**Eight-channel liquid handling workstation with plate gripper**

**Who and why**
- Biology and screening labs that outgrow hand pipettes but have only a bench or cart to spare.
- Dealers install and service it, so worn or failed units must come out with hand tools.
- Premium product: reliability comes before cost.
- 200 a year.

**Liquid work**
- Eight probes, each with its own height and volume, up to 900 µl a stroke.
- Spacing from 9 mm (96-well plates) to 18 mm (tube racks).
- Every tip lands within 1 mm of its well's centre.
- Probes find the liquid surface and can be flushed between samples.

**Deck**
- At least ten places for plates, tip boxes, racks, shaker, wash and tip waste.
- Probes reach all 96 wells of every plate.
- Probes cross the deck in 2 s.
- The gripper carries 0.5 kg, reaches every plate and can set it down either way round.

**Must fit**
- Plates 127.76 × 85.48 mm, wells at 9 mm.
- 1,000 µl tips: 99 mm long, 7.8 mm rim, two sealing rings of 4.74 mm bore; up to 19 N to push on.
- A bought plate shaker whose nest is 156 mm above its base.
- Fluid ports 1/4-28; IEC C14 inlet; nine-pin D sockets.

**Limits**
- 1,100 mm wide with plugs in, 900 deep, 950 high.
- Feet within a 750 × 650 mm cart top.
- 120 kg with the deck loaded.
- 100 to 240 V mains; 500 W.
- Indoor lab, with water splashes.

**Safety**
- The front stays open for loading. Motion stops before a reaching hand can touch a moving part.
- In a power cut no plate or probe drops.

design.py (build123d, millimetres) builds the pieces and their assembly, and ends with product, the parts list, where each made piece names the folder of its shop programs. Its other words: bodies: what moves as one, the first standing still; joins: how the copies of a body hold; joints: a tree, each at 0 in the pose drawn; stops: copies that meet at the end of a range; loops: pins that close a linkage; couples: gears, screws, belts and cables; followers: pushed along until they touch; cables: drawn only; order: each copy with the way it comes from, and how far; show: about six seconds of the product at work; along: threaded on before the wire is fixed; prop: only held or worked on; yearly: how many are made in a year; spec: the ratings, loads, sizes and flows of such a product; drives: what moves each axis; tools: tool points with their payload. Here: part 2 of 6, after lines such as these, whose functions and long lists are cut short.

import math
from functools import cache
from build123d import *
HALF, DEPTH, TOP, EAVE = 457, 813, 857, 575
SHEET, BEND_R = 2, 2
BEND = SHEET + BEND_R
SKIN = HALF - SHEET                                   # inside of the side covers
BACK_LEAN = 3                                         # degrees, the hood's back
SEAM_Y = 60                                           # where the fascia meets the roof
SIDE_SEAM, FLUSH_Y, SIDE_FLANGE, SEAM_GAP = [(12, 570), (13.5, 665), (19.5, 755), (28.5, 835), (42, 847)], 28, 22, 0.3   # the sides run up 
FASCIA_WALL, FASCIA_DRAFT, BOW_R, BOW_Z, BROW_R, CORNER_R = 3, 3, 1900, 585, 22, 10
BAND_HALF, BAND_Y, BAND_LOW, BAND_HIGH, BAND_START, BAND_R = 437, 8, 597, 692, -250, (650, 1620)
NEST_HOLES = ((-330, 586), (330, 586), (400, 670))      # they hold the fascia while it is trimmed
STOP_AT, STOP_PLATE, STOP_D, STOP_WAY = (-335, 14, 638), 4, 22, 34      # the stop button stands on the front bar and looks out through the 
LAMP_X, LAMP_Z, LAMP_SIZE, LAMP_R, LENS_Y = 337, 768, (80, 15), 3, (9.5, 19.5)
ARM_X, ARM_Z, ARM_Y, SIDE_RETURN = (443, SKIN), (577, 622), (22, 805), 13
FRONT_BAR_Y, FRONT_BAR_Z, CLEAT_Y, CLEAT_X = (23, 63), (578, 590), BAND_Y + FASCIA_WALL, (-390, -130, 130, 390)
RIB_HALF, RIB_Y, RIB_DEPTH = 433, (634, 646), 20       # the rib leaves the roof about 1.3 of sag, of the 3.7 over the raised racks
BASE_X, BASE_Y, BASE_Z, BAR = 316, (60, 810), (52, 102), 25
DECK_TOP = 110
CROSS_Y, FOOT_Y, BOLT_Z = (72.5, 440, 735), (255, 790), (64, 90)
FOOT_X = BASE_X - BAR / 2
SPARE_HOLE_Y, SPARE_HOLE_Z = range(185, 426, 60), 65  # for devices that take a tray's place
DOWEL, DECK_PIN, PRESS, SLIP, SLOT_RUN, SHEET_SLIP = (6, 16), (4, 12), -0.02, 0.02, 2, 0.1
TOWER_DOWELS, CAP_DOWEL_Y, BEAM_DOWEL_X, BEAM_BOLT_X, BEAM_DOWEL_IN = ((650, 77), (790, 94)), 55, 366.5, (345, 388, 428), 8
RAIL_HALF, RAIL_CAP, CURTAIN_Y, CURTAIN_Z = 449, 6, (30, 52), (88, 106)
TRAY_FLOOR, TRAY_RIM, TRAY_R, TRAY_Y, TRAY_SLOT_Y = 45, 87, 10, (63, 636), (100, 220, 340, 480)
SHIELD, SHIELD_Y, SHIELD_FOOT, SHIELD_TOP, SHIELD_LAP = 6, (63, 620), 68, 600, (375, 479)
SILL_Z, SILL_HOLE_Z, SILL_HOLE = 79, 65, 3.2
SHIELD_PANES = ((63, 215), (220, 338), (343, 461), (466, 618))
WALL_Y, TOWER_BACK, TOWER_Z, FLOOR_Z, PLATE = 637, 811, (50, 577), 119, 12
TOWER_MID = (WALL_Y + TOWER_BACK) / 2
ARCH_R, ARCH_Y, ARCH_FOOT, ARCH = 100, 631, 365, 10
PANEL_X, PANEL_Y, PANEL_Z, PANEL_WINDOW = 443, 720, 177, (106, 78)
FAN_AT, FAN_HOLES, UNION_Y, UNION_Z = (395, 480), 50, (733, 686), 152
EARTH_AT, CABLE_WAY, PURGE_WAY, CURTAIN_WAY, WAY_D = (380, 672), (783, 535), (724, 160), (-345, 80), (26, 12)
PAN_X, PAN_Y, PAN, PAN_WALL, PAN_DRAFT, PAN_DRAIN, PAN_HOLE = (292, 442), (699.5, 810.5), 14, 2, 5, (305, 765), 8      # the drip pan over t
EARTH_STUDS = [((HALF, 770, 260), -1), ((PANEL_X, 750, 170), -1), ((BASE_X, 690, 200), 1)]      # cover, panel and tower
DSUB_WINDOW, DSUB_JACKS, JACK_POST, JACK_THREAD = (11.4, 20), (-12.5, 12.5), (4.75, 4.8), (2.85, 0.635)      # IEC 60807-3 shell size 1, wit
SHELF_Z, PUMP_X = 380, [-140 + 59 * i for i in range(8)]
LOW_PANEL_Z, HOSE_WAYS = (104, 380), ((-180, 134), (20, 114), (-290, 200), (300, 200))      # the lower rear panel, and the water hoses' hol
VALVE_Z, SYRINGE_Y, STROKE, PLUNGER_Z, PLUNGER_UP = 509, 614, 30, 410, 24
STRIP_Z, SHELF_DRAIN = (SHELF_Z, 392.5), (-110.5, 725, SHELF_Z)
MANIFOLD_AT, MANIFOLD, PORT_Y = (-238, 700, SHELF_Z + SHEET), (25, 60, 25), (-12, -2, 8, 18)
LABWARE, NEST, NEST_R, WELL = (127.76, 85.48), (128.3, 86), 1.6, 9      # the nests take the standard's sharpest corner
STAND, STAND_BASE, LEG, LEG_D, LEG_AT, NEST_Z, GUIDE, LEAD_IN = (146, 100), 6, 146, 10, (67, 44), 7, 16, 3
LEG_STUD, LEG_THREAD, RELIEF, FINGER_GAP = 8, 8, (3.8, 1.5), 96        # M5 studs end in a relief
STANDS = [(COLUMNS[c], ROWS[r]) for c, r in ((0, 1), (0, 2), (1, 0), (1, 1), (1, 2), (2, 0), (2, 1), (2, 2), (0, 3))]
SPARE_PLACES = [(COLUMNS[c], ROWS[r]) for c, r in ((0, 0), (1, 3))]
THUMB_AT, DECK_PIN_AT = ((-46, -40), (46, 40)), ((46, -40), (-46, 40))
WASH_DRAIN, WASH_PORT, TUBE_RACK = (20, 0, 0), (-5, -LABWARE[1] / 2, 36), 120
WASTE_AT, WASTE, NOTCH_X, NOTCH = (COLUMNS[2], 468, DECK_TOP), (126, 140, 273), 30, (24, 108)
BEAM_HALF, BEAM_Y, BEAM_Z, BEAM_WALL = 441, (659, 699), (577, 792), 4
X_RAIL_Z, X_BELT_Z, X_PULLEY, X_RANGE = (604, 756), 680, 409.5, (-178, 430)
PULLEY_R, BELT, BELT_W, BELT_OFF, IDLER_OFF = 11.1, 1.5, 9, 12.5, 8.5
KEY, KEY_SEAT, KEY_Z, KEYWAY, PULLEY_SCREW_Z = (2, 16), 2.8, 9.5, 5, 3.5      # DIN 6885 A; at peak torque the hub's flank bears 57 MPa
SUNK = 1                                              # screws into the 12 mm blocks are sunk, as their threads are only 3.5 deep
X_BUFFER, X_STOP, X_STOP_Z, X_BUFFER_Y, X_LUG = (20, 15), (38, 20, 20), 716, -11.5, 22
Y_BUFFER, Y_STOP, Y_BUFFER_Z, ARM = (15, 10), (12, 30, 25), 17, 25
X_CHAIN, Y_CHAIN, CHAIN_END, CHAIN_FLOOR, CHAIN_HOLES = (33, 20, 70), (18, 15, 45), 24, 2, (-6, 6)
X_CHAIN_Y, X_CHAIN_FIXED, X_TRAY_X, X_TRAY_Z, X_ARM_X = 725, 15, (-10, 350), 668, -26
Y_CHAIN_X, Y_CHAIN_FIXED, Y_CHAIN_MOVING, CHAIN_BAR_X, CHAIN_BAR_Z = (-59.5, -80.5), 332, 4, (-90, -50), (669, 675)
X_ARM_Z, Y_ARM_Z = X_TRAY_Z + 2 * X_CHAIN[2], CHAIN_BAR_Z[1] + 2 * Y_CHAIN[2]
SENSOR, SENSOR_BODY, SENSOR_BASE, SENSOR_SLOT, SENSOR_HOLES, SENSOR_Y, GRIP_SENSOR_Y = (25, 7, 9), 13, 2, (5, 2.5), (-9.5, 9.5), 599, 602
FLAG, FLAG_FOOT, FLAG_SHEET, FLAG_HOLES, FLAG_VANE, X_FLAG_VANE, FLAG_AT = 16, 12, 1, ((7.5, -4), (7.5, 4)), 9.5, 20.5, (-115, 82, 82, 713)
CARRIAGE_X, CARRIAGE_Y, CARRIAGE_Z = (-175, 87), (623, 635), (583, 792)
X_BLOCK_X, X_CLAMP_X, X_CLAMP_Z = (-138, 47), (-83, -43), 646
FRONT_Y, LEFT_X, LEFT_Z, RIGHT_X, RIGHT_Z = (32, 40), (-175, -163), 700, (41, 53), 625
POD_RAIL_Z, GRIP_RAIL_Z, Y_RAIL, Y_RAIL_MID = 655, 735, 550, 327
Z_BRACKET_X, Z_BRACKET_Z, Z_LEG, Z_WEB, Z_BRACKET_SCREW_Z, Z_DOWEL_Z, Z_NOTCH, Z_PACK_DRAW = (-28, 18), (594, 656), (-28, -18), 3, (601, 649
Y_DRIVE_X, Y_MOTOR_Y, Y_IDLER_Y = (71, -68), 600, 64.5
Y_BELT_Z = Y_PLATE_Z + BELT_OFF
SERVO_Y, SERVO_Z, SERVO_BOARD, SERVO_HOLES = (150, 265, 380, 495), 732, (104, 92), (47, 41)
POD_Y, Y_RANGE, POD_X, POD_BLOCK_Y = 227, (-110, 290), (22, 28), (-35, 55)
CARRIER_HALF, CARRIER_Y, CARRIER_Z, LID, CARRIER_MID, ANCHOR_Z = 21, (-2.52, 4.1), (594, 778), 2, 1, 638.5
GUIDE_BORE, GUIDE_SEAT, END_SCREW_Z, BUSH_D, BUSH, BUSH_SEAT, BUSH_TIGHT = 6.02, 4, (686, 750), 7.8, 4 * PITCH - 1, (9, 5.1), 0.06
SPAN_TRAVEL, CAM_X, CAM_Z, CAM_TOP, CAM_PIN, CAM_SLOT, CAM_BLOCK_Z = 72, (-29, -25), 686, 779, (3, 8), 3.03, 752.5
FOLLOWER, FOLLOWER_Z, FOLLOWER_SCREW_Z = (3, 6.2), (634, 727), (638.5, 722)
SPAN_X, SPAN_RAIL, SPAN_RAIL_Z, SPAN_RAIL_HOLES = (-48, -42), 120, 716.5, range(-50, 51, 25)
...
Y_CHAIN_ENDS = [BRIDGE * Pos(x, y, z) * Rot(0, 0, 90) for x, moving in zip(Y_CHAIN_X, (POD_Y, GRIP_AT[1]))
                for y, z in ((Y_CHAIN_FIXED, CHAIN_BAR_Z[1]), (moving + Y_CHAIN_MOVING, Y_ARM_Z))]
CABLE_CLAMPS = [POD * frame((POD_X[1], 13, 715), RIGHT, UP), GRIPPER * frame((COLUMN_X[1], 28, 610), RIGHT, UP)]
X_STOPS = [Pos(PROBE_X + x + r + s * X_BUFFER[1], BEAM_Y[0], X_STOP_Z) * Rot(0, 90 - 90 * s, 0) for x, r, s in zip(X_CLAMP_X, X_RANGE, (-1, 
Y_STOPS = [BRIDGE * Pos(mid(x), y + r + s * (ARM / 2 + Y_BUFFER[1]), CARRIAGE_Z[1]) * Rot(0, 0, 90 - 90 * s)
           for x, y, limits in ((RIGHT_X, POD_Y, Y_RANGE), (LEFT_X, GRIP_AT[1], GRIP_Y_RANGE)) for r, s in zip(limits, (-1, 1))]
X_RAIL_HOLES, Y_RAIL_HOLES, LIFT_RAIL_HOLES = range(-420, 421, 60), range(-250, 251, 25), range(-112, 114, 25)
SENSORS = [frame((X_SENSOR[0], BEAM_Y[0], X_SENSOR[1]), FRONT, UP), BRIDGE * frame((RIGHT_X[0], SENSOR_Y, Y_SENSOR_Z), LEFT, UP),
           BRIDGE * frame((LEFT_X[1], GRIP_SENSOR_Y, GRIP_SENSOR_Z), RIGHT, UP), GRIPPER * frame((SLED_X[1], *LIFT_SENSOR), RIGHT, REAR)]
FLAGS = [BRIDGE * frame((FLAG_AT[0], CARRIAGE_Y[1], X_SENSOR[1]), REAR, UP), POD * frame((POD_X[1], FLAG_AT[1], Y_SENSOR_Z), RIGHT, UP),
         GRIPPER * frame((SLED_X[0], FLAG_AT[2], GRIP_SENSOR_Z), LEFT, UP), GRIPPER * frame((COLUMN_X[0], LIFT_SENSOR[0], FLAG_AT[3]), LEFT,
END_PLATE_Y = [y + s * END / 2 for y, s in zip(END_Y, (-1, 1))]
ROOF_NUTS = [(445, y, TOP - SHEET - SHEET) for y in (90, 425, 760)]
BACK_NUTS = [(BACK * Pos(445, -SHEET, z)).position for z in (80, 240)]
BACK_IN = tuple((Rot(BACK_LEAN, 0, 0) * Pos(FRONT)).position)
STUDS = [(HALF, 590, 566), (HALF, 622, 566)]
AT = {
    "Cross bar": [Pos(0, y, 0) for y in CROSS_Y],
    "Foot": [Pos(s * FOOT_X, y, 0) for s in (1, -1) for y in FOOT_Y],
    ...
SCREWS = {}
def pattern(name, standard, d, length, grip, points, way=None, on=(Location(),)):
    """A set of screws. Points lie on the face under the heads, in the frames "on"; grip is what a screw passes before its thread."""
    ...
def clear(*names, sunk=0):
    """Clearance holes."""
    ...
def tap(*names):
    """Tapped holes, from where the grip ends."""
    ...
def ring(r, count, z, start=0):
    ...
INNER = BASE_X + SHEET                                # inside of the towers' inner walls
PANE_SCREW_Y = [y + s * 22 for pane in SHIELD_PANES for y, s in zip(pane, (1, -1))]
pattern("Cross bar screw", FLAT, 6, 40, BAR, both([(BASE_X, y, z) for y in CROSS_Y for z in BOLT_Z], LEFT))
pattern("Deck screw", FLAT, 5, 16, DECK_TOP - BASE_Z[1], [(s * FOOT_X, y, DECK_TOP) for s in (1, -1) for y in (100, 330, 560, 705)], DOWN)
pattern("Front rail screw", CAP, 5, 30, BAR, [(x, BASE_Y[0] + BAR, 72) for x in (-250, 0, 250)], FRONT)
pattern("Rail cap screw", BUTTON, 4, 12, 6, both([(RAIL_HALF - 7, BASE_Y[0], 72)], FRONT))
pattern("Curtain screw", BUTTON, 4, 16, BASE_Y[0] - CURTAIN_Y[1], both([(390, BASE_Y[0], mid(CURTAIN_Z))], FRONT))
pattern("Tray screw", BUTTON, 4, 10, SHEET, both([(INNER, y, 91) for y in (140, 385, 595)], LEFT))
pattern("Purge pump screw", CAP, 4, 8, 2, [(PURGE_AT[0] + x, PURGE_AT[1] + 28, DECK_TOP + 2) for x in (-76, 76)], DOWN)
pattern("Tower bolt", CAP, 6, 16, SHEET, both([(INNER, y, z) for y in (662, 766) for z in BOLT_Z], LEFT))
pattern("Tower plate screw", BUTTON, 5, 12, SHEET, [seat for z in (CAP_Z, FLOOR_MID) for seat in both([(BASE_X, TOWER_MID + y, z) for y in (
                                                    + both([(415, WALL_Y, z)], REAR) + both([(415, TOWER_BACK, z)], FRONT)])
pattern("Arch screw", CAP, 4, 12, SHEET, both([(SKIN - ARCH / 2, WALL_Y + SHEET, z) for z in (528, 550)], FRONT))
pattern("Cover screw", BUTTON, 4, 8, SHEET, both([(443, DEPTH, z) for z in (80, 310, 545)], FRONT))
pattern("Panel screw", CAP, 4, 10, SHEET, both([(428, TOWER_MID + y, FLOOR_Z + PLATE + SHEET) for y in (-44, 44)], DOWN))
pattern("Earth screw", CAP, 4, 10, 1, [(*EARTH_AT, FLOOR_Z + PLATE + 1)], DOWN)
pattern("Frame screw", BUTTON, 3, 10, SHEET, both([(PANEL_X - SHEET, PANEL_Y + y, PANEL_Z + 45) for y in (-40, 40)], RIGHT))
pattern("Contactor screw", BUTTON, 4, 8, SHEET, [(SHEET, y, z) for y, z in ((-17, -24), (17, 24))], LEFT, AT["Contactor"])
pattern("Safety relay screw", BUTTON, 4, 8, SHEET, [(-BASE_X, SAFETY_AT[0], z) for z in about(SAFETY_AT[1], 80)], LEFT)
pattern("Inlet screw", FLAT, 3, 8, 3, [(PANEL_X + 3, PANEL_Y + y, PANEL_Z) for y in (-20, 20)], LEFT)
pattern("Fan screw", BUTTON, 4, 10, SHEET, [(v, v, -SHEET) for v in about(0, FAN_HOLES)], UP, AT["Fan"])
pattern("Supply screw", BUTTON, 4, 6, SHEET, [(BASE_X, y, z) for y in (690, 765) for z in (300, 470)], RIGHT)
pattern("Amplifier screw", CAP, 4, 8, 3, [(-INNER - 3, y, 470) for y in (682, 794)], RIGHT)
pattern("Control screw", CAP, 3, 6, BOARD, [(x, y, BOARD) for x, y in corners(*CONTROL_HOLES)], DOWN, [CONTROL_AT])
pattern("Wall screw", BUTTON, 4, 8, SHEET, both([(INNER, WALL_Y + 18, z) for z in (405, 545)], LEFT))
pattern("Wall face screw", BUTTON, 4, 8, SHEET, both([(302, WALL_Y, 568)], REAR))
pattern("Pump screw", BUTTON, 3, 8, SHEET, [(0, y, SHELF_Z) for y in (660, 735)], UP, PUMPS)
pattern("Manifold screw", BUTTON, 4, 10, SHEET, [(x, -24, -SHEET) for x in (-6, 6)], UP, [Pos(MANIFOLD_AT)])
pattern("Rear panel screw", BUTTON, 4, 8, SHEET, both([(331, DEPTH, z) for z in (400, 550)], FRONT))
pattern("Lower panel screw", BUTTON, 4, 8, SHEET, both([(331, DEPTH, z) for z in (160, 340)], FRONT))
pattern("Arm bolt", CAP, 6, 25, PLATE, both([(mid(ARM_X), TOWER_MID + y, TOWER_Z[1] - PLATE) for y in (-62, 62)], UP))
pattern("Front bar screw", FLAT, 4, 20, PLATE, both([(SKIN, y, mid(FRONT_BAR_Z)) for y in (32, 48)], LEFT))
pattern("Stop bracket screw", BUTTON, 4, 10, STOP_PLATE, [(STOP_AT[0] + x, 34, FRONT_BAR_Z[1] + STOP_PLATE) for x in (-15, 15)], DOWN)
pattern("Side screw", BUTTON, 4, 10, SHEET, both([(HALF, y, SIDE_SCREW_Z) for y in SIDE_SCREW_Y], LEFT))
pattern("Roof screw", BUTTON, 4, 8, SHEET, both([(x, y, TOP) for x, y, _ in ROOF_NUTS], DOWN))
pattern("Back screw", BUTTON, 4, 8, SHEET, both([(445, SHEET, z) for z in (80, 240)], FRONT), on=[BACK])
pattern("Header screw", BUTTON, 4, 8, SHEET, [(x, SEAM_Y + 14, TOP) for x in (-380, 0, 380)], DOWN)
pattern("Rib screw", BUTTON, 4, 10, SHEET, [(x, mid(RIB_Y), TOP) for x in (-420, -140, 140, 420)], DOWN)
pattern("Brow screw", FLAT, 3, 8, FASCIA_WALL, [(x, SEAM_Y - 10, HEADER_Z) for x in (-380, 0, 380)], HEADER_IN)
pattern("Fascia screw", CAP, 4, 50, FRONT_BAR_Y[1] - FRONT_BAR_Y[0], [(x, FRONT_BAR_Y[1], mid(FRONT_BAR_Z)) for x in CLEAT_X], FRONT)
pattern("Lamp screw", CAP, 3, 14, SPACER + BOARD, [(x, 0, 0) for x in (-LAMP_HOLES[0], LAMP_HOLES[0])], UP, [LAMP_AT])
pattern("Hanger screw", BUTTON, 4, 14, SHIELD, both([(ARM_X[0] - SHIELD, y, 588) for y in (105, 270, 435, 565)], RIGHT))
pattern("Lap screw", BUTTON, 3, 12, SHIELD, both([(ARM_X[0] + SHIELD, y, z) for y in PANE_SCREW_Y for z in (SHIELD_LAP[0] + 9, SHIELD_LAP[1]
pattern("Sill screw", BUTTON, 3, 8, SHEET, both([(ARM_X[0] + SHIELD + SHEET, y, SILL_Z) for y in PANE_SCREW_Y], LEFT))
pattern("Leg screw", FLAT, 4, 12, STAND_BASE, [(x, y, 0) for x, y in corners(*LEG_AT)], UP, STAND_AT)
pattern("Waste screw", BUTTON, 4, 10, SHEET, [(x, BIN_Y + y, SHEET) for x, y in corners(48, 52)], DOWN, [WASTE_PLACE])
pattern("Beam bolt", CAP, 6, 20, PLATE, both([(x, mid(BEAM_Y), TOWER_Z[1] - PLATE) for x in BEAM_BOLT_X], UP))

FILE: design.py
pattern("X rail screw", CAP, 4, 14, 7, [(x, BEAM_Y[0] - 7, z) for z in X_RAIL_Z for x in X_RAIL_HOLES], REAR)
pattern("X motor screw", FLAT, 4, 10, BEAM_WALL, ring(17.5, 4, 0, 45), DOWN, PULLEYS[:1])
pattern("Tension screw", CAP, 4, 10, 4, [(X_PULLEY + x, BEAM_Y[0] - 4, X_BELT_Z + z) for x, z in corners(10, 22)], REAR)
pattern("Idler screw", CAP, 5, 20, 13.5, [(0, 0, 13.5)], DOWN, IDLERS)
pattern("Pulley screw", GRUB, 3, 4, 0, [((KEY_SEAT + KEY[0] + 4, 0, PULLEY_SCREW_Z), LEFT), ((0, 8, PULLEY_SCREW_Z), FRONT)], on=PULLEYS)      # on the key, and across it
pattern("Clamp screw", CAP, 3, 10, 3 + BELT, [(x, 0, 3) for x in (-8, 8)], DOWN, CLAMPS)
pattern("Sensor screw", CAP, 3, 6, SENSOR_BASE, [(x, 0, SENSOR_BASE) for x in SENSOR_HOLES], DOWN, SENSORS)
pattern("Flag screw", BUTTON, 3, 6, FLAG_SHEET, [(x, y, FLAG_SHEET) for x, y in FLAG_HOLES], DOWN, FLAGS)
pattern("X stop screw", FLAT, 4, 25, X_STOP[1], [(x, -X_STOP[1], 0) for x in (18, 30)], REAR, X_STOPS)
pattern("Chain tray screw", BUTTON, 4, 6, SHEET, [(x, BEAM_Y[1] + SHEET, X_TRAY_Z - 20) for x in (10, 170, 330)], FRONT)
pattern("X chain screw", BUTTON, 3, 6, CHAIN_FLOOR, [(x, 0, CHAIN_FLOOR) for x in CHAIN_HOLES], DOWN, X_CHAIN_ENDS)
pattern("Y chain screw", BUTTON, 3, 8, CHAIN_FLOOR, [(x, 0, CHAIN_FLOOR) for x in CHAIN_HOLES], DOWN, Y_CHAIN_ENDS)
pattern("Cable clamp screw", BUTTON, 3, 6, 1, [(0, -10, 1)], DOWN, CABLE_CLAMPS)
# bridge
HEAD_ROOM = 4.5                                       # the X blocks' screws lie in counterbores, out of the sled's way
pattern("X block screw", CAP, 4, 12, PLATE - HEAD_ROOM, [(x + u, CARRIAGE_Y[0] + HEAD_ROOM, z + v) for x in X_BLOCK_X for z in X_RAIL_Z for u, v in corners(13, 13)], REAR, [BRIDGE])
pattern("X clamp screw", CAP, 4, 20, PLATE, [(mid(X_CLAMP_X) + x, CARRIAGE_Y[0], X_CLAMP_Z + 7) for x in (-12, 12)], REAR, [BRIDGE])
pattern("X lug screw", FLAT, 4, 30, X_LUG, [(mid(X_CLAMP_X) + x, CARRIAGE_Y[1] + X_LUG, X_STOP_Z) for x in (-12, 12)], FRONT, [BRIDGE])
BEAM_SCREWS = [(mid(RIGHT_X), z) for z in (640, 710, 782)] + [(mid(LEFT_X), z) for z in (711, 782)]
pattern("Beam screw", FLAT, 5, 25, PLATE, [(x, CARRIAGE_Y[1], z) for x, z in BEAM_SCREWS], FRONT, [BRIDGE])
pattern("Front plate screw", FLAT, 5, 20, FRONT_Y[1] - FRONT_Y[0], [(x, FRONT_Y[0], z) for x, z in BEAM_SCREWS], REAR, [BRIDGE])
pattern("Bar rear screw", FLAT, 3, 20, PLATE, [(x, CARRIAGE_Y[1], mid(CHAIN_BAR_Z)) for x in about(mid(CHAIN_BAR_X), 20)], FRONT, [BRIDGE])
pattern("Bar front screw", FLAT, 3, 16, FRONT_Y[1] - FRONT_Y[0], [(x, FRONT_Y[0], mid(CHAIN_BAR_Z)) for x in about(mid(CHAIN_BAR_X), 20)], REAR, [BRIDGE])
pattern("X arm screw", CAP, 4, 25, X_ARM_Z - CARRIAGE_Z[1], [(x, mid(CARRIAGE_Y), X_ARM_Z) for x in about(X_ARM_X, 16)], DOWN, [BRIDGE])
pattern("Y stop screw", CAP, 4, 35, Y_STOP[2], [(0, y, Y_STOP[2]) for y in (15, 24)], DOWN, Y_STOPS)
pattern("Y rail screw", CAP, 3, 10, 3.5, [seat for y in Y_RAIL_HOLES[::4] for seat in (((RIGHT_X[0] - 3.5, Y_RAIL_MID + y, POD_RAIL_Z), RIGHT),
                                                                                      ((LEFT_X[1] + 3.5, Y_RAIL_MID + y, GRIP_RAIL_Z), LEFT))], on=[BRIDGE])
pattern("Y plate screw", CAP, 4, 14, 6, [(x, mid(CARRIAGE_Y) - Y_MOTOR_Y, 0) for x in (-10, 10)], DOWN, PULLEYS[1:])
pattern("Y motor screw", FLAT, 3, 10, 6, ring(13, 4, 0, 45), DOWN, PULLEYS[1:])
pattern("Y idler screw", CAP, 4, 18, 10, [(x, mid(FRONT_Y) - Y_IDLER_Y, 0) for x in (-10, 10)], DOWN, IDLERS[1:])
pattern("Servo screw", CAP, 3, 14, SPACER + BOARD, [(x, y, BOARD) for x, y in corners(*SERVO_HOLES)], DOWN, SERVO_AT)
pattern("Z bracket screw", CAP, 4, 55, CARRIAGE_Y[0] - Z_MOTOR_Y + Z_WEB, [(mid(Z_LEG), Z_MOTOR_Y - Z_WEB, z) for z in Z_BRACKET_SCREW_Z], REAR, [BRIDGE])
pattern("Z motor screw", FLAT, 2, 6, Z_WEB, [(x + u, Z_MOTOR_Y - Z_WEB, z) for x, z in SHAFT_AT for u in (-5, 5)], REAR, [BRIDGE])
pattern("Coupling screw", GRUB, 2.5, 3, 0, [(-5, 0, COUPLING_HUB / 2), (-4.2, 0, COUPLING - COUPLING_HUB / 2)], RIGHT, AT["Coupling"])      # on the flats of Z shaft and motor
# pod
pattern("Pod block screw", FLAT, 3, 8, 6 - SUNK, [(POD_X[0] + SUNK, y + u, POD_RAIL_Z + v) for y in POD_BLOCK_Y for u, v in corners(10, 10)], RIGHT, [POD])
pattern("End plate screw", CAP, 3, 14, 6, [(POD_X[1], y, z) for y in END_PLATE_Y for z in END_SCREW_Z], LEFT, [POD])
pattern("Span plate screw", FLAT, 3, 14, 6, [(SPAN_X[0], y, z) for y in END_PLATE_Y for z in END_SCREW_Z], RIGHT, [POD])
pattern("Anchor screw", CAP, 2.5, 12, POD_X[1] - CARRIER_HALF, [(POD_X[1], CARRIER_MID, ANCHOR_Z)], LEFT, [POD])
pattern("Span rail screw", CAP, 3, 8, 3.5, [(SPAN_X[1] + 3.5, CARRIER_MID, SPAN_RAIL_Z + z) for z in SPAN_RAIL_HOLES[::2]], LEFT, [POD])
pattern("Span bracket screw", FLAT, 3, 12, 6, [(SPAN_X[0], y, mid(SPAN_BRACKET_Z)) for y in about(SPAN_AT[1], 24)], RIGHT, [POD])
pattern("Span motor screw", CAP, 2, 8, 6, [(SPAN_AT[0], y, SPAN_BRACKET_Z[1]) for y in about(SPAN_AT[1], 10.4)], DOWN, [POD])
pattern("Span nut screw", FLAT, 2, 8, CAM_X[1] - CAM_X[0], [(CAM_X[1], y, mid(SPAN_NUT_Z)) for y in about(SPAN_AT[1], 11)], LEFT, [POD])
pattern("Cam screw", FLAT, 3, 6, CAM_X[1] - CAM_X[0] - SUNK, [(CAM_X[1] - SUNK, CARRIER_MID + y, CAM_BLOCK_Z + z) for y, z in corners(10, 10)], LEFT, [POD])
pattern("Follower screw", FLAT, 2, 8, FOLLOWER[0], [(-FOLLOWER[0], 0, z) for z in FOLLOWER_SCREW_Z], RIGHT, FOLLOWERS)
pattern("Pod chain screw", FLAT, 3, 12, 6, [(SPAN_X[1], y, Y_ARM_Z - 4) for y in about(Y_CHAIN_MOVING, 16)], LEFT, [POD])
pattern("Lid screw", FLAT, 2, 6, LID, [(s * x, CARRIER_Y[0] - LID, z) for s in (1, -1) for x, z in ((16.5, 610.5), (7, CAM_Z), (8, 755))], REAR, CARRIERS)
pattern("Block screw", CAP, 2, 16, 6, [(BLOCK_SCREW_X, 0, RACK_Z[0] - SPIGOT[1] / 2)], LEFT, CARRIERS)      # its end pins the spigot
pattern("Pod arm screw", FLAT, 4, 14, 6, [(POD_X[0], y, Y_BELT_Z) for y in (-7, 7)], RIGHT, [POD])
pattern("Level screw", CAP, 3, 12, SPACER + BOARD, [(x, 0, BOARD) for x in (-LEVEL_HOLES[0], LEVEL_HOLES[0])], DOWN, [LEVEL_AT])
# gripper
pattern("Sled block screw", FLAT, 3, 8, 6 - SUNK, [(SLED_X[1] - SUNK, y + u, GRIP_RAIL_Z + v) for y in SLED_BLOCK_Y for u, v in corners(10, 10)], LEFT, [GRIPPER])
pattern("Lift block screw", FLAT, 3, 8, 6 - SUNK, [(SLED_X[0] + SUNK, LIFT_RAIL_Y + u, LIFT_BLOCK_Z + v) for u, v in corners(10, 10)], RIGHT, [GRIPPER])
pattern("Sled arm screw", FLAT, 4, 40, ARM + 6, [(SLED_X[0] - ARM, y, Y_BELT_Z) for y in (-7, 7)], RIGHT, [GRIPPER])
pattern("Sled chain screw", CAP, 3, 14, 6, [(SLED_X[0], y, Y_ARM_Z - 4) for y in about(Y_CHAIN_MOVING, 16)], RIGHT, [GRIPPER])
pattern("Lift foot screw", CAP, 3, 14, 6, [(SLED_X[0], LIFT_AT[1] + y, LIFT_FOOT_Z + BRACKET / 2) for y in (-9, 9)], RIGHT, [GRIPPER])
pattern("Lift head screw", CAP, 3, 14, 6, [(SLED_X[0], LIFT_AT[1] + y, LIFT_HEAD_Z + BRACKET / 2) for y in (-9, 9)], RIGHT, [GRIPPER])
pattern("Lift motor screw", CAP, 2.5, 12, BRACKET, [(LIFT_AT[0] + x, LIFT_AT[1] + y, LIFT_FOOT_Z + BRACKET) for x, y in corners(11.5, 11.5)], DOWN, [GRIPPER])
pattern("Lift nut screw", CAP, 4, 25, 16, [(COLUMN_X[1] + 16, y, mid(LIFT_NUT_Z)) for y in (46, 56)], LEFT, [GRIPPER])
pattern("Lift rail screw", CAP, 3, 10, 3.5, [(COLUMN_X[0] - 3.5, LIFT_RAIL_Y, mid(LIFT_RAIL_Z) + z) for z in LIFT_RAIL_HOLES[::3]], RIGHT, [GRIPPER])
pattern("Column screw", CAP, 4, 25, 16, [(mid(COLUMN_X), y, WRIST_Z[0]) for y in (28, 52)], UP, [GRIPPER])
pattern("Turn plate screw", CAP, 3, 22, 16, [(TURN_MOTOR_X, y, TURN_PLATE_Z[1]) for y in (-14.5, 14.5)], DOWN, [GRIPPER])
pattern("Turn motor screw", FLAT, 2, 6, 4, [(TURN_MOTOR_X + x, 0, TURN_PLATE_Z[0]) for x in (-8, 8)], UP, [GRIPPER])
pattern("Spindle gear screw", GRUB, 3, 4, 0, [(SPINDLE_D / 2 + 3.5, 0, GEAR_Z[1] + GEAR_HUB / 2)], LEFT, [GRIPPER])
pattern("Turn pinion screw", GRUB, 3, 4, 0, [(5.6, 0, GEAR_Z[1] + GEAR_HUB / 2)], LEFT, [TURN_PINION])
pattern("Grip pinion screw", GRUB, 2, 3, 0, [(4.2, 0, GRIP_FACE + GRIP_HUB[1] / 2)], LEFT, [GRIP_PINION])
pattern("Wrist cover screw", BUTTON, 3, 6, 1, [(x, WRIST_Y[0] - 1, 479) for x in (-27, -10, 7)], REAR, [GRIPPER])
pattern("Flange screw", CAP, 3, 8, SPINDLE_FLANGE[1], ring(9.5, 3, HEAD_TOP + SPINDLE_FLANGE[1], 30), DOWN, [GRIPPER])
pattern("Head screw", CAP, 3, 12, HEAD_LID, [(x, GRIP_PINION_Y, HEAD_TOP) for x in (-30, 30)], DOWN, [GRIPPER])
pattern("Grip motor screw", FLAT, 2, 6, HEAD_LID, [(x, GRIP_PINION_Y + 14, HEAD_Z[1]) for x in (-3.2, 3.2)], UP, [GRIPPER])
pattern("Finger screw", CAP, 4, 10, FINGER, [(JAW_X[1] + FINGER, 0, FINGER_Z)], LEFT, JAWS)


def behind(*names):
    """Places for nuts on the far face of the sheet that these screws go into."""
    return [p * Pos(0, 0, -SCREWS[name][3] - SHEET) * Rot(180, 0, 0) for name in names for p in AT[name]]


AT.update({"Tower nut": behind("Cover screw", "Rear panel screw", "Lower panel screw", "Amplifier screw"), "Wall nut": behind("Wall screw"), "Panel nut": behind("Inlet screw"),
           "Jack post": [p * Pos(x, 0, 1) * Rot(0, 0, 90) for p in AT["Data socket"] for x in DSUB_JACKS], "Jack screw": [AT["Data socket"][0] * Pos(x, 0, 26) for x in DSUB_JACKS]})


def seats_for(name, d):
    """Holes in the sheet under nuts."""
    for place in AT[name]:
        drill([place.position], -place.z_axis.direction, d, SHEET)


def positions(name, datum=Location()):
    """Where the copies of a piece stand, seen from a datum."""
    return [tuple((datum.inverse() * p).position) for p in AT[name]]


def dowel_holes(places, d, depth, datum=Location()):
    """Reamed holes along the dowels at these places."""
    for place in [datum.inverse() * p for p in places]:
        drill([place.position], place.z_axis.direction, d, depth)


def home_holes(name, k, datum, depth):
    """The two threads for the k-th sensor or flag."""
    for place in [datum.inverse() * p for p in AT[name][2 * k:2 * k + 2]]:
        tapped([(place * Pos(0, 0, -SCREWS[name][3])).position], -place.z_axis.direction, 3, depth)


def holes_for(name, way, d, depth, datum=Location(), skip=0):
    """Holes for screws whose pattern is given in another piece's frame; with d of a metric size they are tapped."""
    points = [Vector(p) + Vector(way) * skip for p in positions(name, datum)]
    tapped(points, way, d, depth) if d in METRIC else drill(points, way, d, depth)


# ---------------------------------------------------------------- base
@cache
def make_side_bar_right():
    with BuildPart() as p:
        block((BASE_X - BAR, BASE_X), BASE_Y, BASE_Z)
        clear("Cross bar screw")
        tap("Deck screw", "Tray screw", "Tower bolt")
        tapped([(FOOT_X, y, BASE_Z[0]) for y in FOOT_Y], UP, 10, 26)
        tapped([(BASE_X, y, SPARE_HOLE_Z) for y in SPARE_HOLE_Y], LEFT, 4, 8)
        dowel_holes(AT["Tower dowel"], DOWEL[0] + PRESS, BAR + SHEET + 1)
    return p.part


def make_side_bar_left():
    return flipped(make_side_bar_right())


@cache
def make_cross_bar():
    half = BASE_X - BAR
    with BuildPart() as p:
        block((-half, half), about(0, BAR), BASE_Z)
        for s in (1, -1):
            tapped([(s * half, 0, z) for z in BOLT_Z], (-s, 0, 0), 6, 17)
        drill([(x, -BAR / 2, z) for x, _, z in positions("Front rail screw")], REAR, 5.5, BAR)
    return p.part


def make_deck():
    with BuildPart() as p:
        pads("z", (BASE_Z[1], DECK_TOP), [(0, mid(BASE_Y) + 0.5)], (2 * BASE_X - 2, BASE_Y[1] - BASE_Y[0] - 1), 4)
        clear("Deck screw")
        tap("Purge pump screw")
        drill(positions("Waste screw"), DOWN, 4, PLATE)
        spare = [(x + u, y + v) for x, y in SPARE_PLACES for u, v in THUMB_AT]
        drill([(x, y, DECK_TOP) for x, y, *_ in positions("Thumb screw") + spare], DOWN, 5, 8)
        drill([(x + u, y + v, DECK_TOP) for x, y in STANDS + SPARE_PLACES for u, v in DECK_PIN_AT], DOWN, DECK_PIN[0] + PRESS, 8)
    return p.part


def rail_section(grow=0):
    with BuildSketch(mode=Mode.PRIVATE) as s:
        with BuildLine():
            ThreePointArc((24 - grow, DECK_TOP + grow), (22 - grow, 72), (42 - grow, 40 - grow))
            Polyline((42 - grow, 40 - grow), (BASE_Y[0], 40 - grow), (BASE_Y[0], DECK_TOP + grow), (24 - grow, DECK_TOP + grow))
        make_face()
        fillet(s.vertices(), 2)
    return s.sketch


def make_front_rail():
    with BuildPart() as p:
        push(rail_section(), "x", (-RAIL_HALF, RAIL_HALF))
        slab("x", (-RAIL_HALF, RAIL_HALF), [(54, 44, 2), (43.5, 44, 2), (29, 63, 20), (24, 84, 2), (54, 84, 2)], CUT)
        block((-RAIL_HALF, RAIL_HALF), CURTAIN_Y, (CURTAIN_Z[0], DECK_TOP), CUT)
        drill([p + w * BAR for p, w in SCREWS["Front rail screw"][4]], FRONT, 5, 6)
        clear("Rail cap screw", "Curtain screw")
        drill([(CURTAIN_WAY[0], BASE_Y[0], mid(CURTAIN_Z))], FRONT, 7, 8)                    # the curtain's lead
    return p.part


@cache
def make_rail_cap_right():
    with BuildPart() as p:
        push(rail_section(0.5), "x", (RAIL_HALF, RAIL_HALF + RAIL_CAP))
        pads("x", (RAIL_HALF - 14, RAIL_HALF), [(44, 72)], (20, 20), 3)
        tap("Rail cap screw")
    return p.part


def make_rail_cap_left():
    return flipped(make_rail_cap_right())


def make_curtain_window():
    with BuildPart() as p:
        block((0.5 - RAIL_HALF, RAIL_HALF - 0.5), (CURTAIN_Y[0] + 0.3, CURTAIN_Y[1] - 0.3), (CURTAIN_Z[1], DECK_TOP))
    return p.part


def tray(side):
    """A spill tray whose slots let cables out."""
    way, front, rear, outer = (side, 0, 0), TRAY_Y[0], TRAY_Y[1] - BEND, ARM_X[0] + SHIELD + SHEET
    with BuildPart() as p:
        block((side * (BASE_X + BEND), side * (outer - TRAY_R - SHEET)), (front, rear), (TRAY_FLOOR, TRAY_FLOOR + SHEET))
        flange((side * outer, front, TRAY_FLOOR), (side * outer, rear, TRAY_FLOOR), way, UP, TRAY_RIM - TRAY_FLOOR, r=TRAY_R)
        flange((side * BASE_X, front, TRAY_FLOOR), (side * BASE_X, rear, TRAY_FLOOR), back(way), UP, BASE_Z[1] - TRAY_FLOOR - 1)
        flange((side * (BASE_X + BEND + 2), TRAY_Y[1], TRAY_FLOOR), (side * (outer - 14), TRAY_Y[1], TRAY_FLOOR), REAR, UP, 60)
        for y in TRAY_SLOT_Y:
            block((side * (BASE_X + 40), side * HALF), about(y, 8), (0, 70), CUT)
        clear("Tray screw", "Sill screw")
        drill([(side * outer, y, SILL_HOLE_Z) for y in PANE_SCREW_Y], back(way), SILL_HOLE, SHEET)
        if side < 0:
            drill([(CURTAIN_WAY[0], TRAY_Y[1], CURTAIN_WAY[1])], FRONT, WAY_D[1] + 6, SHEET)
    return p.part


def make_tray_left():
    return tray(-1)


def make_tray_right():
    return tray(1)

# ---------------------------------------------------------------- towers and pump wall
def tower(side):
    x, way = side * BASE_X, (side, 0, 0)
    with BuildPart() as p:
        block((x, side * INNER), (WALL_Y + BEND, TOWER_BACK - BEND), TOWER_Z)
        flange((x, WALL_Y, TOWER_Z[0]), (x, WALL_Y, TOWER_Z[1]), FRONT, way, SKIN - BASE_X)
        flange((x, TOWER_BACK, TOWER_Z[0]), (x, TOWER_BACK, TOWER_Z[1]), REAR, way, SKIN - BASE_X - 3)
        clear("Tower bolt", "Tower plate screw", "Arch screw", "Wall screw")
        seats_for("Tower nut", 5.4)
        for name in ("Tower dowel", "Cap dowel"):
            pivot, second = (Vector(q[1:]) for q in positions(name)[:2])
            drill([(x, pivot.X, pivot.Y)], way, DOWEL[0] + SLIP, SHEET)
            slot("x", (x, side * INNER), second, second - pivot, DOWEL[0] + SHEET_SLIP)
        holes_for("Fan screw", FRONT, 4.5, SHEET)
        windows("y", (TOWER_BACK - SHEET, TOWER_BACK), [(side * FAN_AT[0], FAN_AT[1] + z) for z in range(-18, 19, 9)], (42, 6))
        drill([(x, *CABLE_WAY)], way, WAY_D[0], SHEET)
        if side > 0:
            clear("Supply screw")
            drill([EARTH_STUDS[2][0]], RIGHT, 4, SHEET)
        else:
            drill(positions("Standoff"), LEFT, 4.2, SHEET)
            drill(positions("Contactor screw") + positions("Safety relay screw"), LEFT, 4.5, SHEET)
            drill([(CURTAIN_WAY[0], WALL_Y, CURTAIN_WAY[1])], REAR, WAY_D[1], SHEET)
            drill([(x, *PURGE_WAY)], way, WAY_D[1], SHEET)
    return p.part


def make_tower_right():
    return tower(1)


def make_tower_left():
    return tower(-1)


def tower_plate(way_x, way_size):
    """What cap and floor share: the outline, a cable way and the edge threads."""
    half = TOWER_MID - WALL_Y - SHEET
    pads("z", (0, PLATE), [((INNER + SKIN) / 2, 0)], (SKIN - INNER, 2 * half), 3)
    windows("z", (0, PLATE), [(way_x, 0)], way_size, 10)
    tapped([(INNER, y, PLATE / 2) for y in (-30, 30)], RIGHT, 5, 12)
    for s in (1, -1):
        tapped([(415, s * half, PLATE / 2)], (0, -s, 0), 5, 12)


CAP_SEATS = [(BEAM_DOWEL_X, DOWEL[0] + SLIP)] + [(x, METRIC[6][1]) for x in BEAM_BOLT_X]


@cache
def make_tower_cap():
    """The right cap holds the beam by its round holes. The left one is turned about, and holds it by its slots, which give 1 each way along the beam."""
    row = mid(BEAM_Y) - TOWER_MID
    with BuildPart() as p:
        tower_plate(390, (56, 38))
        drill([(x, y - TOWER_MID, 0) for x, y, _ in positions("Arm bolt") if x > 0], UP, METRIC[6][1], PLATE)
        for x, d in CAP_SEATS:
            drill([(x, row, 0)], UP, d, PLATE)
            slot("z", (0, PLATE), (x, -row), (1, 0), d)
        drill([(INNER, y, PLATE / 2) for y in about(0, 2 * CAP_DOWEL_Y)], RIGHT, DOWEL[0] + PRESS, DOWEL[1])
    return p.part


@cache
def make_tower_floor():
    with BuildPart() as p:
        tower_plate(375, (56, 44))
        drill([(x, y - TOWER_MID, 0) for x, y, _ in positions("Panel screw") + positions("Earth screw") if x > 0], UP, 4, PLATE)
    return p.part


@cache
def pan_form(inset, height=PAN):
    """The drip pan as a solid, smaller by inset at its floor and walls."""
    with BuildPart() as p:
        for z in (inset, height):
            shrink = inset + (PAN - z) * math.tan(math.radians(PAN_DRAFT))
            with BuildSketch(Plane.XY.offset(z)):
                with Locations((mid(PAN_X), mid(PAN_Y))):
                    RectangleRounded(PAN_X[1] - PAN_X[0] - 2 * shrink, PAN_Y[1] - PAN_Y[0] - 2 * shrink, 10 - shrink)
        loft(ruled=True)
        fillet(p.edges().group_by(Axis.Z)[0], 3 - inset)
    return p.part


def make_drip_pan():
    """It lies under the X chain's bend, bedded in sealant over the cable way and slots of the right cap, and drains outside the tower."""
    with BuildPart() as p:
        add(pan_form(0))
        add(pan_form(PAN_WALL, PAN + 1), mode=CUT)
        drill([(*PAN_DRAIN, 0)], UP, PAN_HOLE, PAN_WALL)
    return p.part


def arch_outline(top, rear):
    """The opening's rounded corner, as (y, z), from the foot of the arch to its tip."""
    tip = ARCH_Y - ARCH_R
    with BuildLine(mode=Mode.PRIVATE) as line:
        Line((ARCH_Y + 4, ARCH_FOOT), (ARCH_Y, ARCH_FOOT + 10))
        Line((ARCH_Y, ARCH_FOOT + 10), (ARCH_Y, top - 3 - ARCH_R))
        RadiusArc((ARCH_Y, top - 3 - ARCH_R), (tip, top - 3), -ARCH_R)
        Polyline((tip, top - 3), (tip, top), *rear, (ARCH_Y + 4, ARCH_FOOT))
    return Face(Wire(line.edges()))


def tower_cover_shape(studs):
    foot, top = TOWER_Z[0] - 2, EAVE - 0.5
    with BuildPart() as p:
        push(arch_outline(top, [(DEPTH - BEND, top), (DEPTH - BEND, foot), (ARCH_Y + 4, foot)]), "x", (SKIN, HALF))
        flange((HALF, DEPTH, foot), (HALF, DEPTH, top), REAR, LEFT, 25)
        windows("x", (SKIN, HALF), [(PANEL_Y, PANEL_Z)], PANEL_WINDOW, 6)
        clear("Cover screw")
        drill(studs, LEFT, 4, SHEET)
    return p.part


def make_tower_cover_right():
    return tower_cover_shape(STUDS + [EARTH_STUDS[0][0]])


def make_tower_cover_left():
    return flipped(tower_cover_shape(STUDS))


@cache
def make_arch():
    top = EAVE - 0.5
    with BuildPart() as p:
        push(arch_outline(top, [(WALL_Y, top), (WALL_Y, ARCH_FOOT)]), "x", (0, ARCH))
        drill([(0, y, z) for _, y, z in STUDS], RIGHT, 4.5, ARCH)
        tapped([(ARCH / 2, WALL_Y, z) for x, _, z in positions("Arch screw") if x > 0], FRONT, 4, 12)
    return p.part


def panel(side):
    x, foot = side * PANEL_X, FLOOR_Z + PLATE
    with BuildPart() as p:
        block((x, x - side * SHEET), about(TOWER_MID - 2, 130), (foot + BEND, PANEL_Z + 56))
        flange((x, TOWER_MID - 67, foot), (x, TOWER_MID + 63, foot), DOWN, (-side, 0, 0), 24)
        clear("Panel screw", "Frame screw")
        seats_for("Panel nut", 3.4)
        if side > 0:                                  # IEC C14 inlet
            windows("x", (x - SHEET, x), [(PANEL_Y, PANEL_Z)], (28, 48), 2)
            drill([EARTH_STUDS[1][0]], LEFT, 4, SHEET)
        else:                                         # DE-9 sockets
            windows("x", (x, x + SHEET), [q[1:] for q in positions("Data socket")], DSUB_WINDOW, 1)
            drill(positions("Jack post"), RIGHT, 3, 1 + SHEET)
            drill(positions("Air union"), RIGHT, 10.5, SHEET)
    return p.part


def make_mains_panel():
    return panel(1)


def make_data_panel():
    return panel(-1)


@cache
def make_panel_frame():
    with BuildPart() as p:
        pads("x", (0, SKIN - PANEL_X), [(0, 3)], (122, 96), 4)
        windows("x", (0, SKIN - PANEL_X), [(0, 0)], PANEL_WINDOW, 6)
        drill([(0, y, 45) for y in (-40, 40)], RIGHT, 3, SKIN - PANEL_X)
    return p.part


def make_pump_wall():
    half, low, face = BASE_X - BEND, SHELF_Z + BEND, (WALL_Y, WALL_Y + SHEET)
    with BuildPart() as p:
        block((-half, half), face, (low, TOWER_Z[1]))
        for s in (1, -1):
            flange((s * BASE_X, WALL_Y, low + 2), (s * BASE_X, WALL_Y, TOWER_Z[1]), (s, 0, 0), REAR, 30)
        flange((2 - half, WALL_Y, SHELF_Z), (half - 2, WALL_Y, SHELF_Z), DOWN, REAR, 115)
        windows("y", face, [(x, 441) for x in PUMP_X], (45, 96), 1)
        windows("y", face, [(x, VALVE_Z + 3) for x in PUMP_X], (37, 40), 1)
        seats_for("Wall nut", 5.4)
        holes_for("Wall face screw", REAR, 4, SHEET)
        drill([SHELF_DRAIN], UP, 5, SHEET)
        holes_for("Pump screw", UP, 3.4, SHEET)
        holes_for("Manifold screw", UP, 4.5, SHEET)
    return p.part


def make_wall_strip():
    """A trim on adhesive film, over the shelf's bend."""
    with BuildPart() as p:
        pads("y", (WALL_Y - SHEET, WALL_Y), [(0, mid(STRIP_Z))], (2 * (BASE_X - BEND), STRIP_Z[1] - STRIP_Z[0]), 1)
    return p.part


def make_rear_panel():
    face = (TOWER_BACK, DEPTH)
    with BuildPart() as p:
        pads("y", face, [(0, 478)], (682, 192), 4)
        windows("y", face, [(x, 475) for x in range(-240, 241, 30)], (6, 100))
        clear("Rear panel screw")
    return p.part


def make_lower_rear_panel():
    """It keeps hands out from behind; the water hoses pass through it."""
    with BuildPart() as p:
        pads("y", (TOWER_BACK, DEPTH), [(0, mid(LOW_PANEL_Z))], (682, LOW_PANEL_Z[1] - LOW_PANEL_Z[0]), 4)
        drill([(x, TOWER_BACK, z) for x, z in HOSE_WAYS], REAR, 10, SHEET)
        clear("Lower panel screw")
    return p.part


def make_manifold():
    w, length, h = MANIFOLD
    with BuildPart() as p:
        pads("z", (0, h), [(0, 0)], (w, length), 2)
        for points, way in (([(0, y, h) for y in PORT_Y], DOWN), ([(w / 2, y, h / 2) for y in PORT_Y], LEFT)):
            tapped(points, way, UNF_PORT[0], 6, UNF_PORT[1])
            drill(points, way, 2.2, 11)
        tapped([(0, length / 2, h / 2)], FRONT, UNF_PORT[0], 6, UNF_PORT[1])
        drill([(0, length / 2, h / 2)], FRONT, 5.4, 46)
        tap("Manifold screw")
    return p.part


# ---------------------------------------------------------------- hood and shields
@cache
def make_hood_arm_right():
    with BuildPart() as p:
        pads("y", ARM_Y, [(mid(ARM_X), mid(ARM_Z))], (ARM_X[1] - ARM_X[0], ARM_Z[1] - ARM_Z[0]), BEND_R)
        tap("Arm bolt", "Side screw", "Hanger screw")
        clear("Front bar screw")
    return p.part


def make_hood_arm_left():
    return flipped(make_hood_arm_right())


def make_front_bar():
    with BuildPart() as p:
        block((-ARM_X[0], ARM_X[0]), FRONT_BAR_Y, FRONT_BAR_Z)
        tap("Front bar screw", "Stop bracket screw")
        clear("Fascia screw")
    return p.part


@cache
def make_fascia_cleat():
    with BuildPart() as p:
        pads("y", (0, PLATE), [(0, 0)], (60, PLATE), 1)
        drill([(0, 0, 0)], REAR, 4, PLATE)
    return p.part


def make_stop_bracket():
    """An angle on the front bar that takes the blows on the stop button."""
    (x, front, z), foot = STOP_AT, FRONT_BAR_Z[1]
    rear, top = front + STOP_PLATE, z + 22
    with BuildPart() as p:
        slab("x", about(x, 40), [(front, foot), (60, foot), (60, foot + STOP_PLATE), (rear, foot + STOP_PLATE, 2), (rear, top), (front, top)])
        drill([STOP_AT], REAR, STOP_D + 0.4, STOP_PLATE)
        clear("Stop bracket screw")
    return p.part


def make_reflector():
    """It carries the retroreflective tape that the light curtain looks at."""
    front, rear = CLEAT_Y + 0.5, 78
    with BuildPart() as p:
        half = [(442, front, 2), (442, SEAM_Y), (436, SEAM_Y), (436, rear, 2)]
        slab("z", (EAVE, FRONT_BAR_Z[0]), half + [(-x, *rest) for x, *rest in half[::-1]])
    return p.part


@cache
def make_hood_side_right():
    top, seam = TOP - SHEET, [(y + SEAM_GAP, max(z, EAVE)) for y, z in SIDE_SEAM]
    rear = lambda z: DEPTH - (z - EAVE) * math.tan(math.radians(BACK_LEAN)) - BEND / math.cos(math.radians(BACK_LEAN))
    front, tip, low = seam[0][0], ARCH_Y - ARCH_R, EAVE + BEND
    with BuildPart() as p:                            # its lower edge turns in under the arm, as far back as the arch
        slab("x", (SKIN, HALF), [(rear(EAVE), EAVE), (rear(top - BEND), top - BEND), (seam[-1][0], top - BEND), *seam[:0:-1], (front, low), (tip, low), (tip, EAVE)])
        flange((HALF, front, EAVE), (HALF, tip - SHEET, EAVE), DOWN, LEFT, SIDE_RETURN)
        flange((HALF, seam[-1][0], top), (HALF, 785, top), UP, LEFT, SIDE_FLANGE)
        flange(*[(BACK * Pos(HALF, 0, z)).position for z in (55, 262)], back(BACK_IN), LEFT, SIDE_FLANGE)
        clear("Side screw")
        drill(ROOF_NUTS, UP, 5.4, SHEET)
        drill(BACK_NUTS, back(BACK_IN), 5.4, SHEET)
    return p.part


def make_hood_side_left():
    return flipped(make_hood_side_right())


def make_roof():
    with BuildPart() as p:
        pads("z", (TOP - SHEET, TOP), [(0, SEAM_Y + 0.3 + 368)], (2 * SKIN - 2, 736), 2)
        clear("Roof screw", "Header screw", "Rib screw")
    return p.part


def make_roof_rib():
    with BuildPart() as p:
        block((-RIB_HALF, RIB_HALF), RIB_Y, (TOP - SHEET - RIB_DEPTH, TOP - SHEET))
        tap("Rib screw")
    return p.part


def make_hood_back():
    with BuildPart() as p:
        pads("y", (0, SHEET), [(0, BACK_HEIGHT / 2 + 1)], (2 * SKIN - 2, BACK_HEIGHT), 2)
        windows("y", (0, SHEET), [(x, 190) for x in range(-330, 331, 30)], (6, 90))
        clear("Back screw")
    return p.part


def make_header():
    drop, under = math.tan(math.radians(FASCIA_DRAFT)), TOP - FASCIA_WALL / math.cos(math.radians(FASCIA_DRAFT))
    with BuildPart() as p:
        slab("x", (-430, 430), [(SEAM_Y - 17, 848, 1), (SEAM_Y + 22, 848, 1), (SEAM_Y + 22, TOP - SHEET, 1), (SEAM_Y + 1, TOP - SHEET),
                                (SEAM_Y + 1, under + drop), (SEAM_Y - 17, under - 17 * drop, 1)])
        tap("Header screw", "Brow screw")
    return p.part


def band_outline(side=0, top=0, foot=EAVE):
    """The wavy recess, as (x, z), grown at its sides and top."""
    low, high = BAND_R[0] - top, BAND_R[1] + top
    angle = math.acos(1 - (BAND_HIGH - BAND_LOW) / sum(BAND_R))
    start = (BAND_START, BAND_LOW + top)
    turn = (start[0] + low * math.sin(angle), start[1] + low * (1 - math.cos(angle)))
    end = (turn[0] + high * math.sin(angle), BAND_HIGH + top)
    half = BAND_HALF + side
    with BuildLine(mode=Mode.PRIVATE) as line:
        Polyline(end, (half, end[1]), (half, foot), (-half, foot), (-half, start[1]), start)
        RadiusArc(start, turn, -low)
        RadiusArc(turn, end, high)
    return Face(Wire(line.edges()))


@cache
def fascia_form(inset, foot=EAVE, rear=SEAM_Y):
    """The fascia as a solid, smaller by inset all over."""
    draft = math.radians(FASCIA_DRAFT)
    bow = lambda z: (BOW_R - math.sqrt((BOW_R - inset) ** 2 - (z - BOW_Z) ** 2), z)
    top = lambda y: TOP - inset / math.cos(draft) + (y - SEAM_Y) * math.tan(draft)
    wide = lambda y: HALF - inset / math.cos(draft) + (y - FLUSH_Y) * math.tan(draft)
    brow = top(bow(TOP)[0])
    with BuildPart() as p:
        with BuildSketch(Plane.YZ) as side:
            with BuildLine():
                ThreePointArc(bow(foot), bow(720), bow(brow))
                Polyline(bow(brow), (rear, top(rear)), (rear, foot), bow(foot))
            make_face()
            fillet(side.vertices().sort_by_distance((*bow(brow), 0))[0], BROW_R - inset)
        extrude(amount=HALF + 20, both=True)
        slab("z", (0, TOP + 20), [(wide(-5), -5), (wide(rear), rear), (-wide(rear), rear), (-wide(-5), -5)], Mode.INTERSECT)
        fillet([e for e in p.edges() if abs(e.center().X) > 400 and e.center().Y < rear - 1 and e.center().Z > foot + 1], CORNER_R - inset)
        grow = lambda slope, depth: inset * math.tan(math.atan(1 / slope) / 2) + slope * depth
        loft([across("y", BAND_Y + inset - d) * band_outline(grow(0.6, d), grow(2, d), foot - 5) for d in (0, 12)], ruled=True, mode=CUT)
    return p.part


def make_fascia():
    with BuildPart() as p:
        add(fascia_form(0))
        add(fascia_form(FASCIA_WALL, EAVE - 2, SEAM_Y + 2), mode=CUT)
        windows("y", (0, 30), [(LAMP_X, LAMP_Z)], LAMP_SIZE, LAMP_R)
        for s in (1, -1):
            slab("x", (s * (HALF - SIDE_FLANGE - 0.5), s * (HALF + 10)), [*SIDE_SEAM, (SIDE_SEAM[-1][0], TOP + 5), (SEAM_Y + 5, TOP + 5), (SEAM_Y + 5, SIDE_SEAM[0][1])], CUT)
        drill([(x, BAND_Y, z) for x, z in NEST_HOLES], REAR, 5.5, FASCIA_WALL)
        drill([(STOP_AT[0], -1, STOP_AT[2])], REAR, STOP_WAY, STOP_AT[1])
        clear("Brow screw")
    return p.part


def make_fascia_inlay():
    """A thin panel on adhesive film in the recess."""
    with BuildPart() as p:
        push(band_outline(-0.5, -0.5), "y", (BAND_Y - 1, BAND_Y))
    return p.part


def make_lens():
    with BuildPart() as p:
        pads("y", LENS_Y, [(LAMP_X, LAMP_Z)], [v - 0.2 for v in LAMP_SIZE], LAMP_R - 0.1)
        holes_for("Lamp screw", FRONT, 3, 7, skip=SPACER + BOARD)
    return p.part


@cache
def make_upper_shield():
    """Its upper rear corner, behind the arch, clears the cover's nuts."""
    (front, rear), foot = SHIELD_Y, SHIELD_LAP[0]
    with BuildPart() as p:
        slab("x", (0, SHIELD), [(front, foot, 2), (rear, foot, 2), (rear, 520, 10), (580, 555, 10), (580, SHIELD_TOP, 2), (front, SHIELD_TOP, 2)])
        for name, d in (("Hanger screw", METRIC[4][1]), ("Lap screw", 3)):
            drill([(0, y, z) for x, y, z in positions(name) if x < 0], RIGHT, d, SHIELD)
    return p.part


def pane(span):
    width = span[1] - span[0]
    with BuildPart() as p:
        pads("x", (0, SHIELD), [(0, (SHIELD_FOOT + SHIELD_LAP[1]) / 2)], (width, SHIELD_LAP[1] - SHIELD_FOOT), 2)
        mine = lambda name: [(0, y - mid(span), z) for x, y, z in positions(name) if x < 0 and span[0] < y < span[1]]
        drill(mine("Lap screw"), RIGHT, 3.4, SHIELD)
        drill(mine("Sill screw"), RIGHT, 3, SHIELD)
    return p.part


@cache
def make_wide_shield():
    return pane(SHIELD_PANES[0])


@cache
def make_narrow_shield():
    return pane(SHIELD_PANES[1])


# ---------------------------------------------------------------- positioners
@cache
def make_stand_base():
    with BuildPart() as p:
        pads("z", (0, STAND_BASE), [(0, 0)], STAND, 5)
        windows("z", (0, STAND_BASE), [(0, 0)], (104, 56), 8)
        clear("Leg screw")
        drill([(x, y, 0) for x, y in THUMB_AT], UP, 5.5, STAND_BASE)
        pivot, second = map(Vector, DECK_PIN_AT)
        drill([pivot], UP, DECK_PIN[0] + SLIP, STAND_BASE)
        sink([pivot], UP, DECK_PIN[0] + 1)
        slot("z", (0, STAND_BASE), second, second - pivot, DECK_PIN[0] + SLIP)
    return p.part


@cache
def make_stand_leg():
    with BuildPart() as p:
        turned([(0, 0), (LEG_D, 0), (LEG_D, LEG), *stud_profile(LEG, LEG_STUD), (0, LEG + LEG_STUD)])
        tapped([(0, 0, 0)], UP, 4, LEG_THREAD)
    return p.part


@cache
def make_stand_top():
    with BuildPart() as p:
        pads("z", (0, GUIDE), [(0, 0)], STAND, 5)
        windows("z", (NEST_Z, GUIDE), [(0, 0)], NEST, NEST_R)
        chamfer([e for e in p.edges().group_by(Axis.Z)[-1] if abs(e.center().X) < NEST[0] / 2 + 1 and abs(e.center().Y) < NEST[1] / 2 + 1], LEAD_IN)
        block(about(0, FINGER_GAP), about(0, 120), (NEST_Z, GUIDE), CUT)           # gaps for the fingers
        block(about(0, 160), about(0, 54), (NEST_Z, GUIDE), CUT)
        windows("z", (0, NEST_Z), [(0, 0)], (104, 62), 8)
        tapped([(x, y, 0) for x, y in corners(*LEG_AT)], UP, 5, LEG_STUD + 1.5)
    return p.part


def make_wash_station():
    with BuildPart() as p:
        pads("z", (0, 48), [(0, 0)], LABWARE, 3.2)
        windows("z", (22, 48), [(20, 0)], (70, 72), 6)                             # waste trough
        windows("z", (44, 48), [(4, 0)], (102, 72), 6)                             # the wells spill over this weir
        drill([(-36, WELL * (i - 3.5), 44) for i in range(8)], DOWN, 7, 36)        # cleaning wells
        tapped([WASH_PORT], REAR, UNF_PORT[0], 7, UNF_PORT[1])
        drill([WASH_DRAIN], UP, UNF_PORT[0], 14)                                   # drain
        drill([WASH_DRAIN], UP, 5.4, 22)
    return p.part


def make_tip_waste():
    """A splash wall before the bin. The probes pass over it or through its notch, and strip their tips over the bin."""
    half, deep, high = WASTE[0] / 2, WASTE[1], WASTE[2]
    (left, right), floor = about(NOTCH_X, NOTCH[0]), high - NOTCH[1]
    with BuildPart() as p:
        slab("y", (0, SHEET), [(BEND - half, BEND), (half - BEND, BEND), (half - BEND, high, 4), (right, high, 4), (right, floor, 4), (left, floor, 4), (left, high, 4), (BEND - half, high, 4)])
        flange((BEND + 1 - half, 0, 0), (half - BEND - 1, 0, 0), DOWN, REAR, deep)
        for s in (1, -1):                             # cheeks
            flange((s * half, 0, 8), (s * half, 0, high - 24), (s, 0, 0), REAR, 40)
        clear("Waste screw")
    return p.part
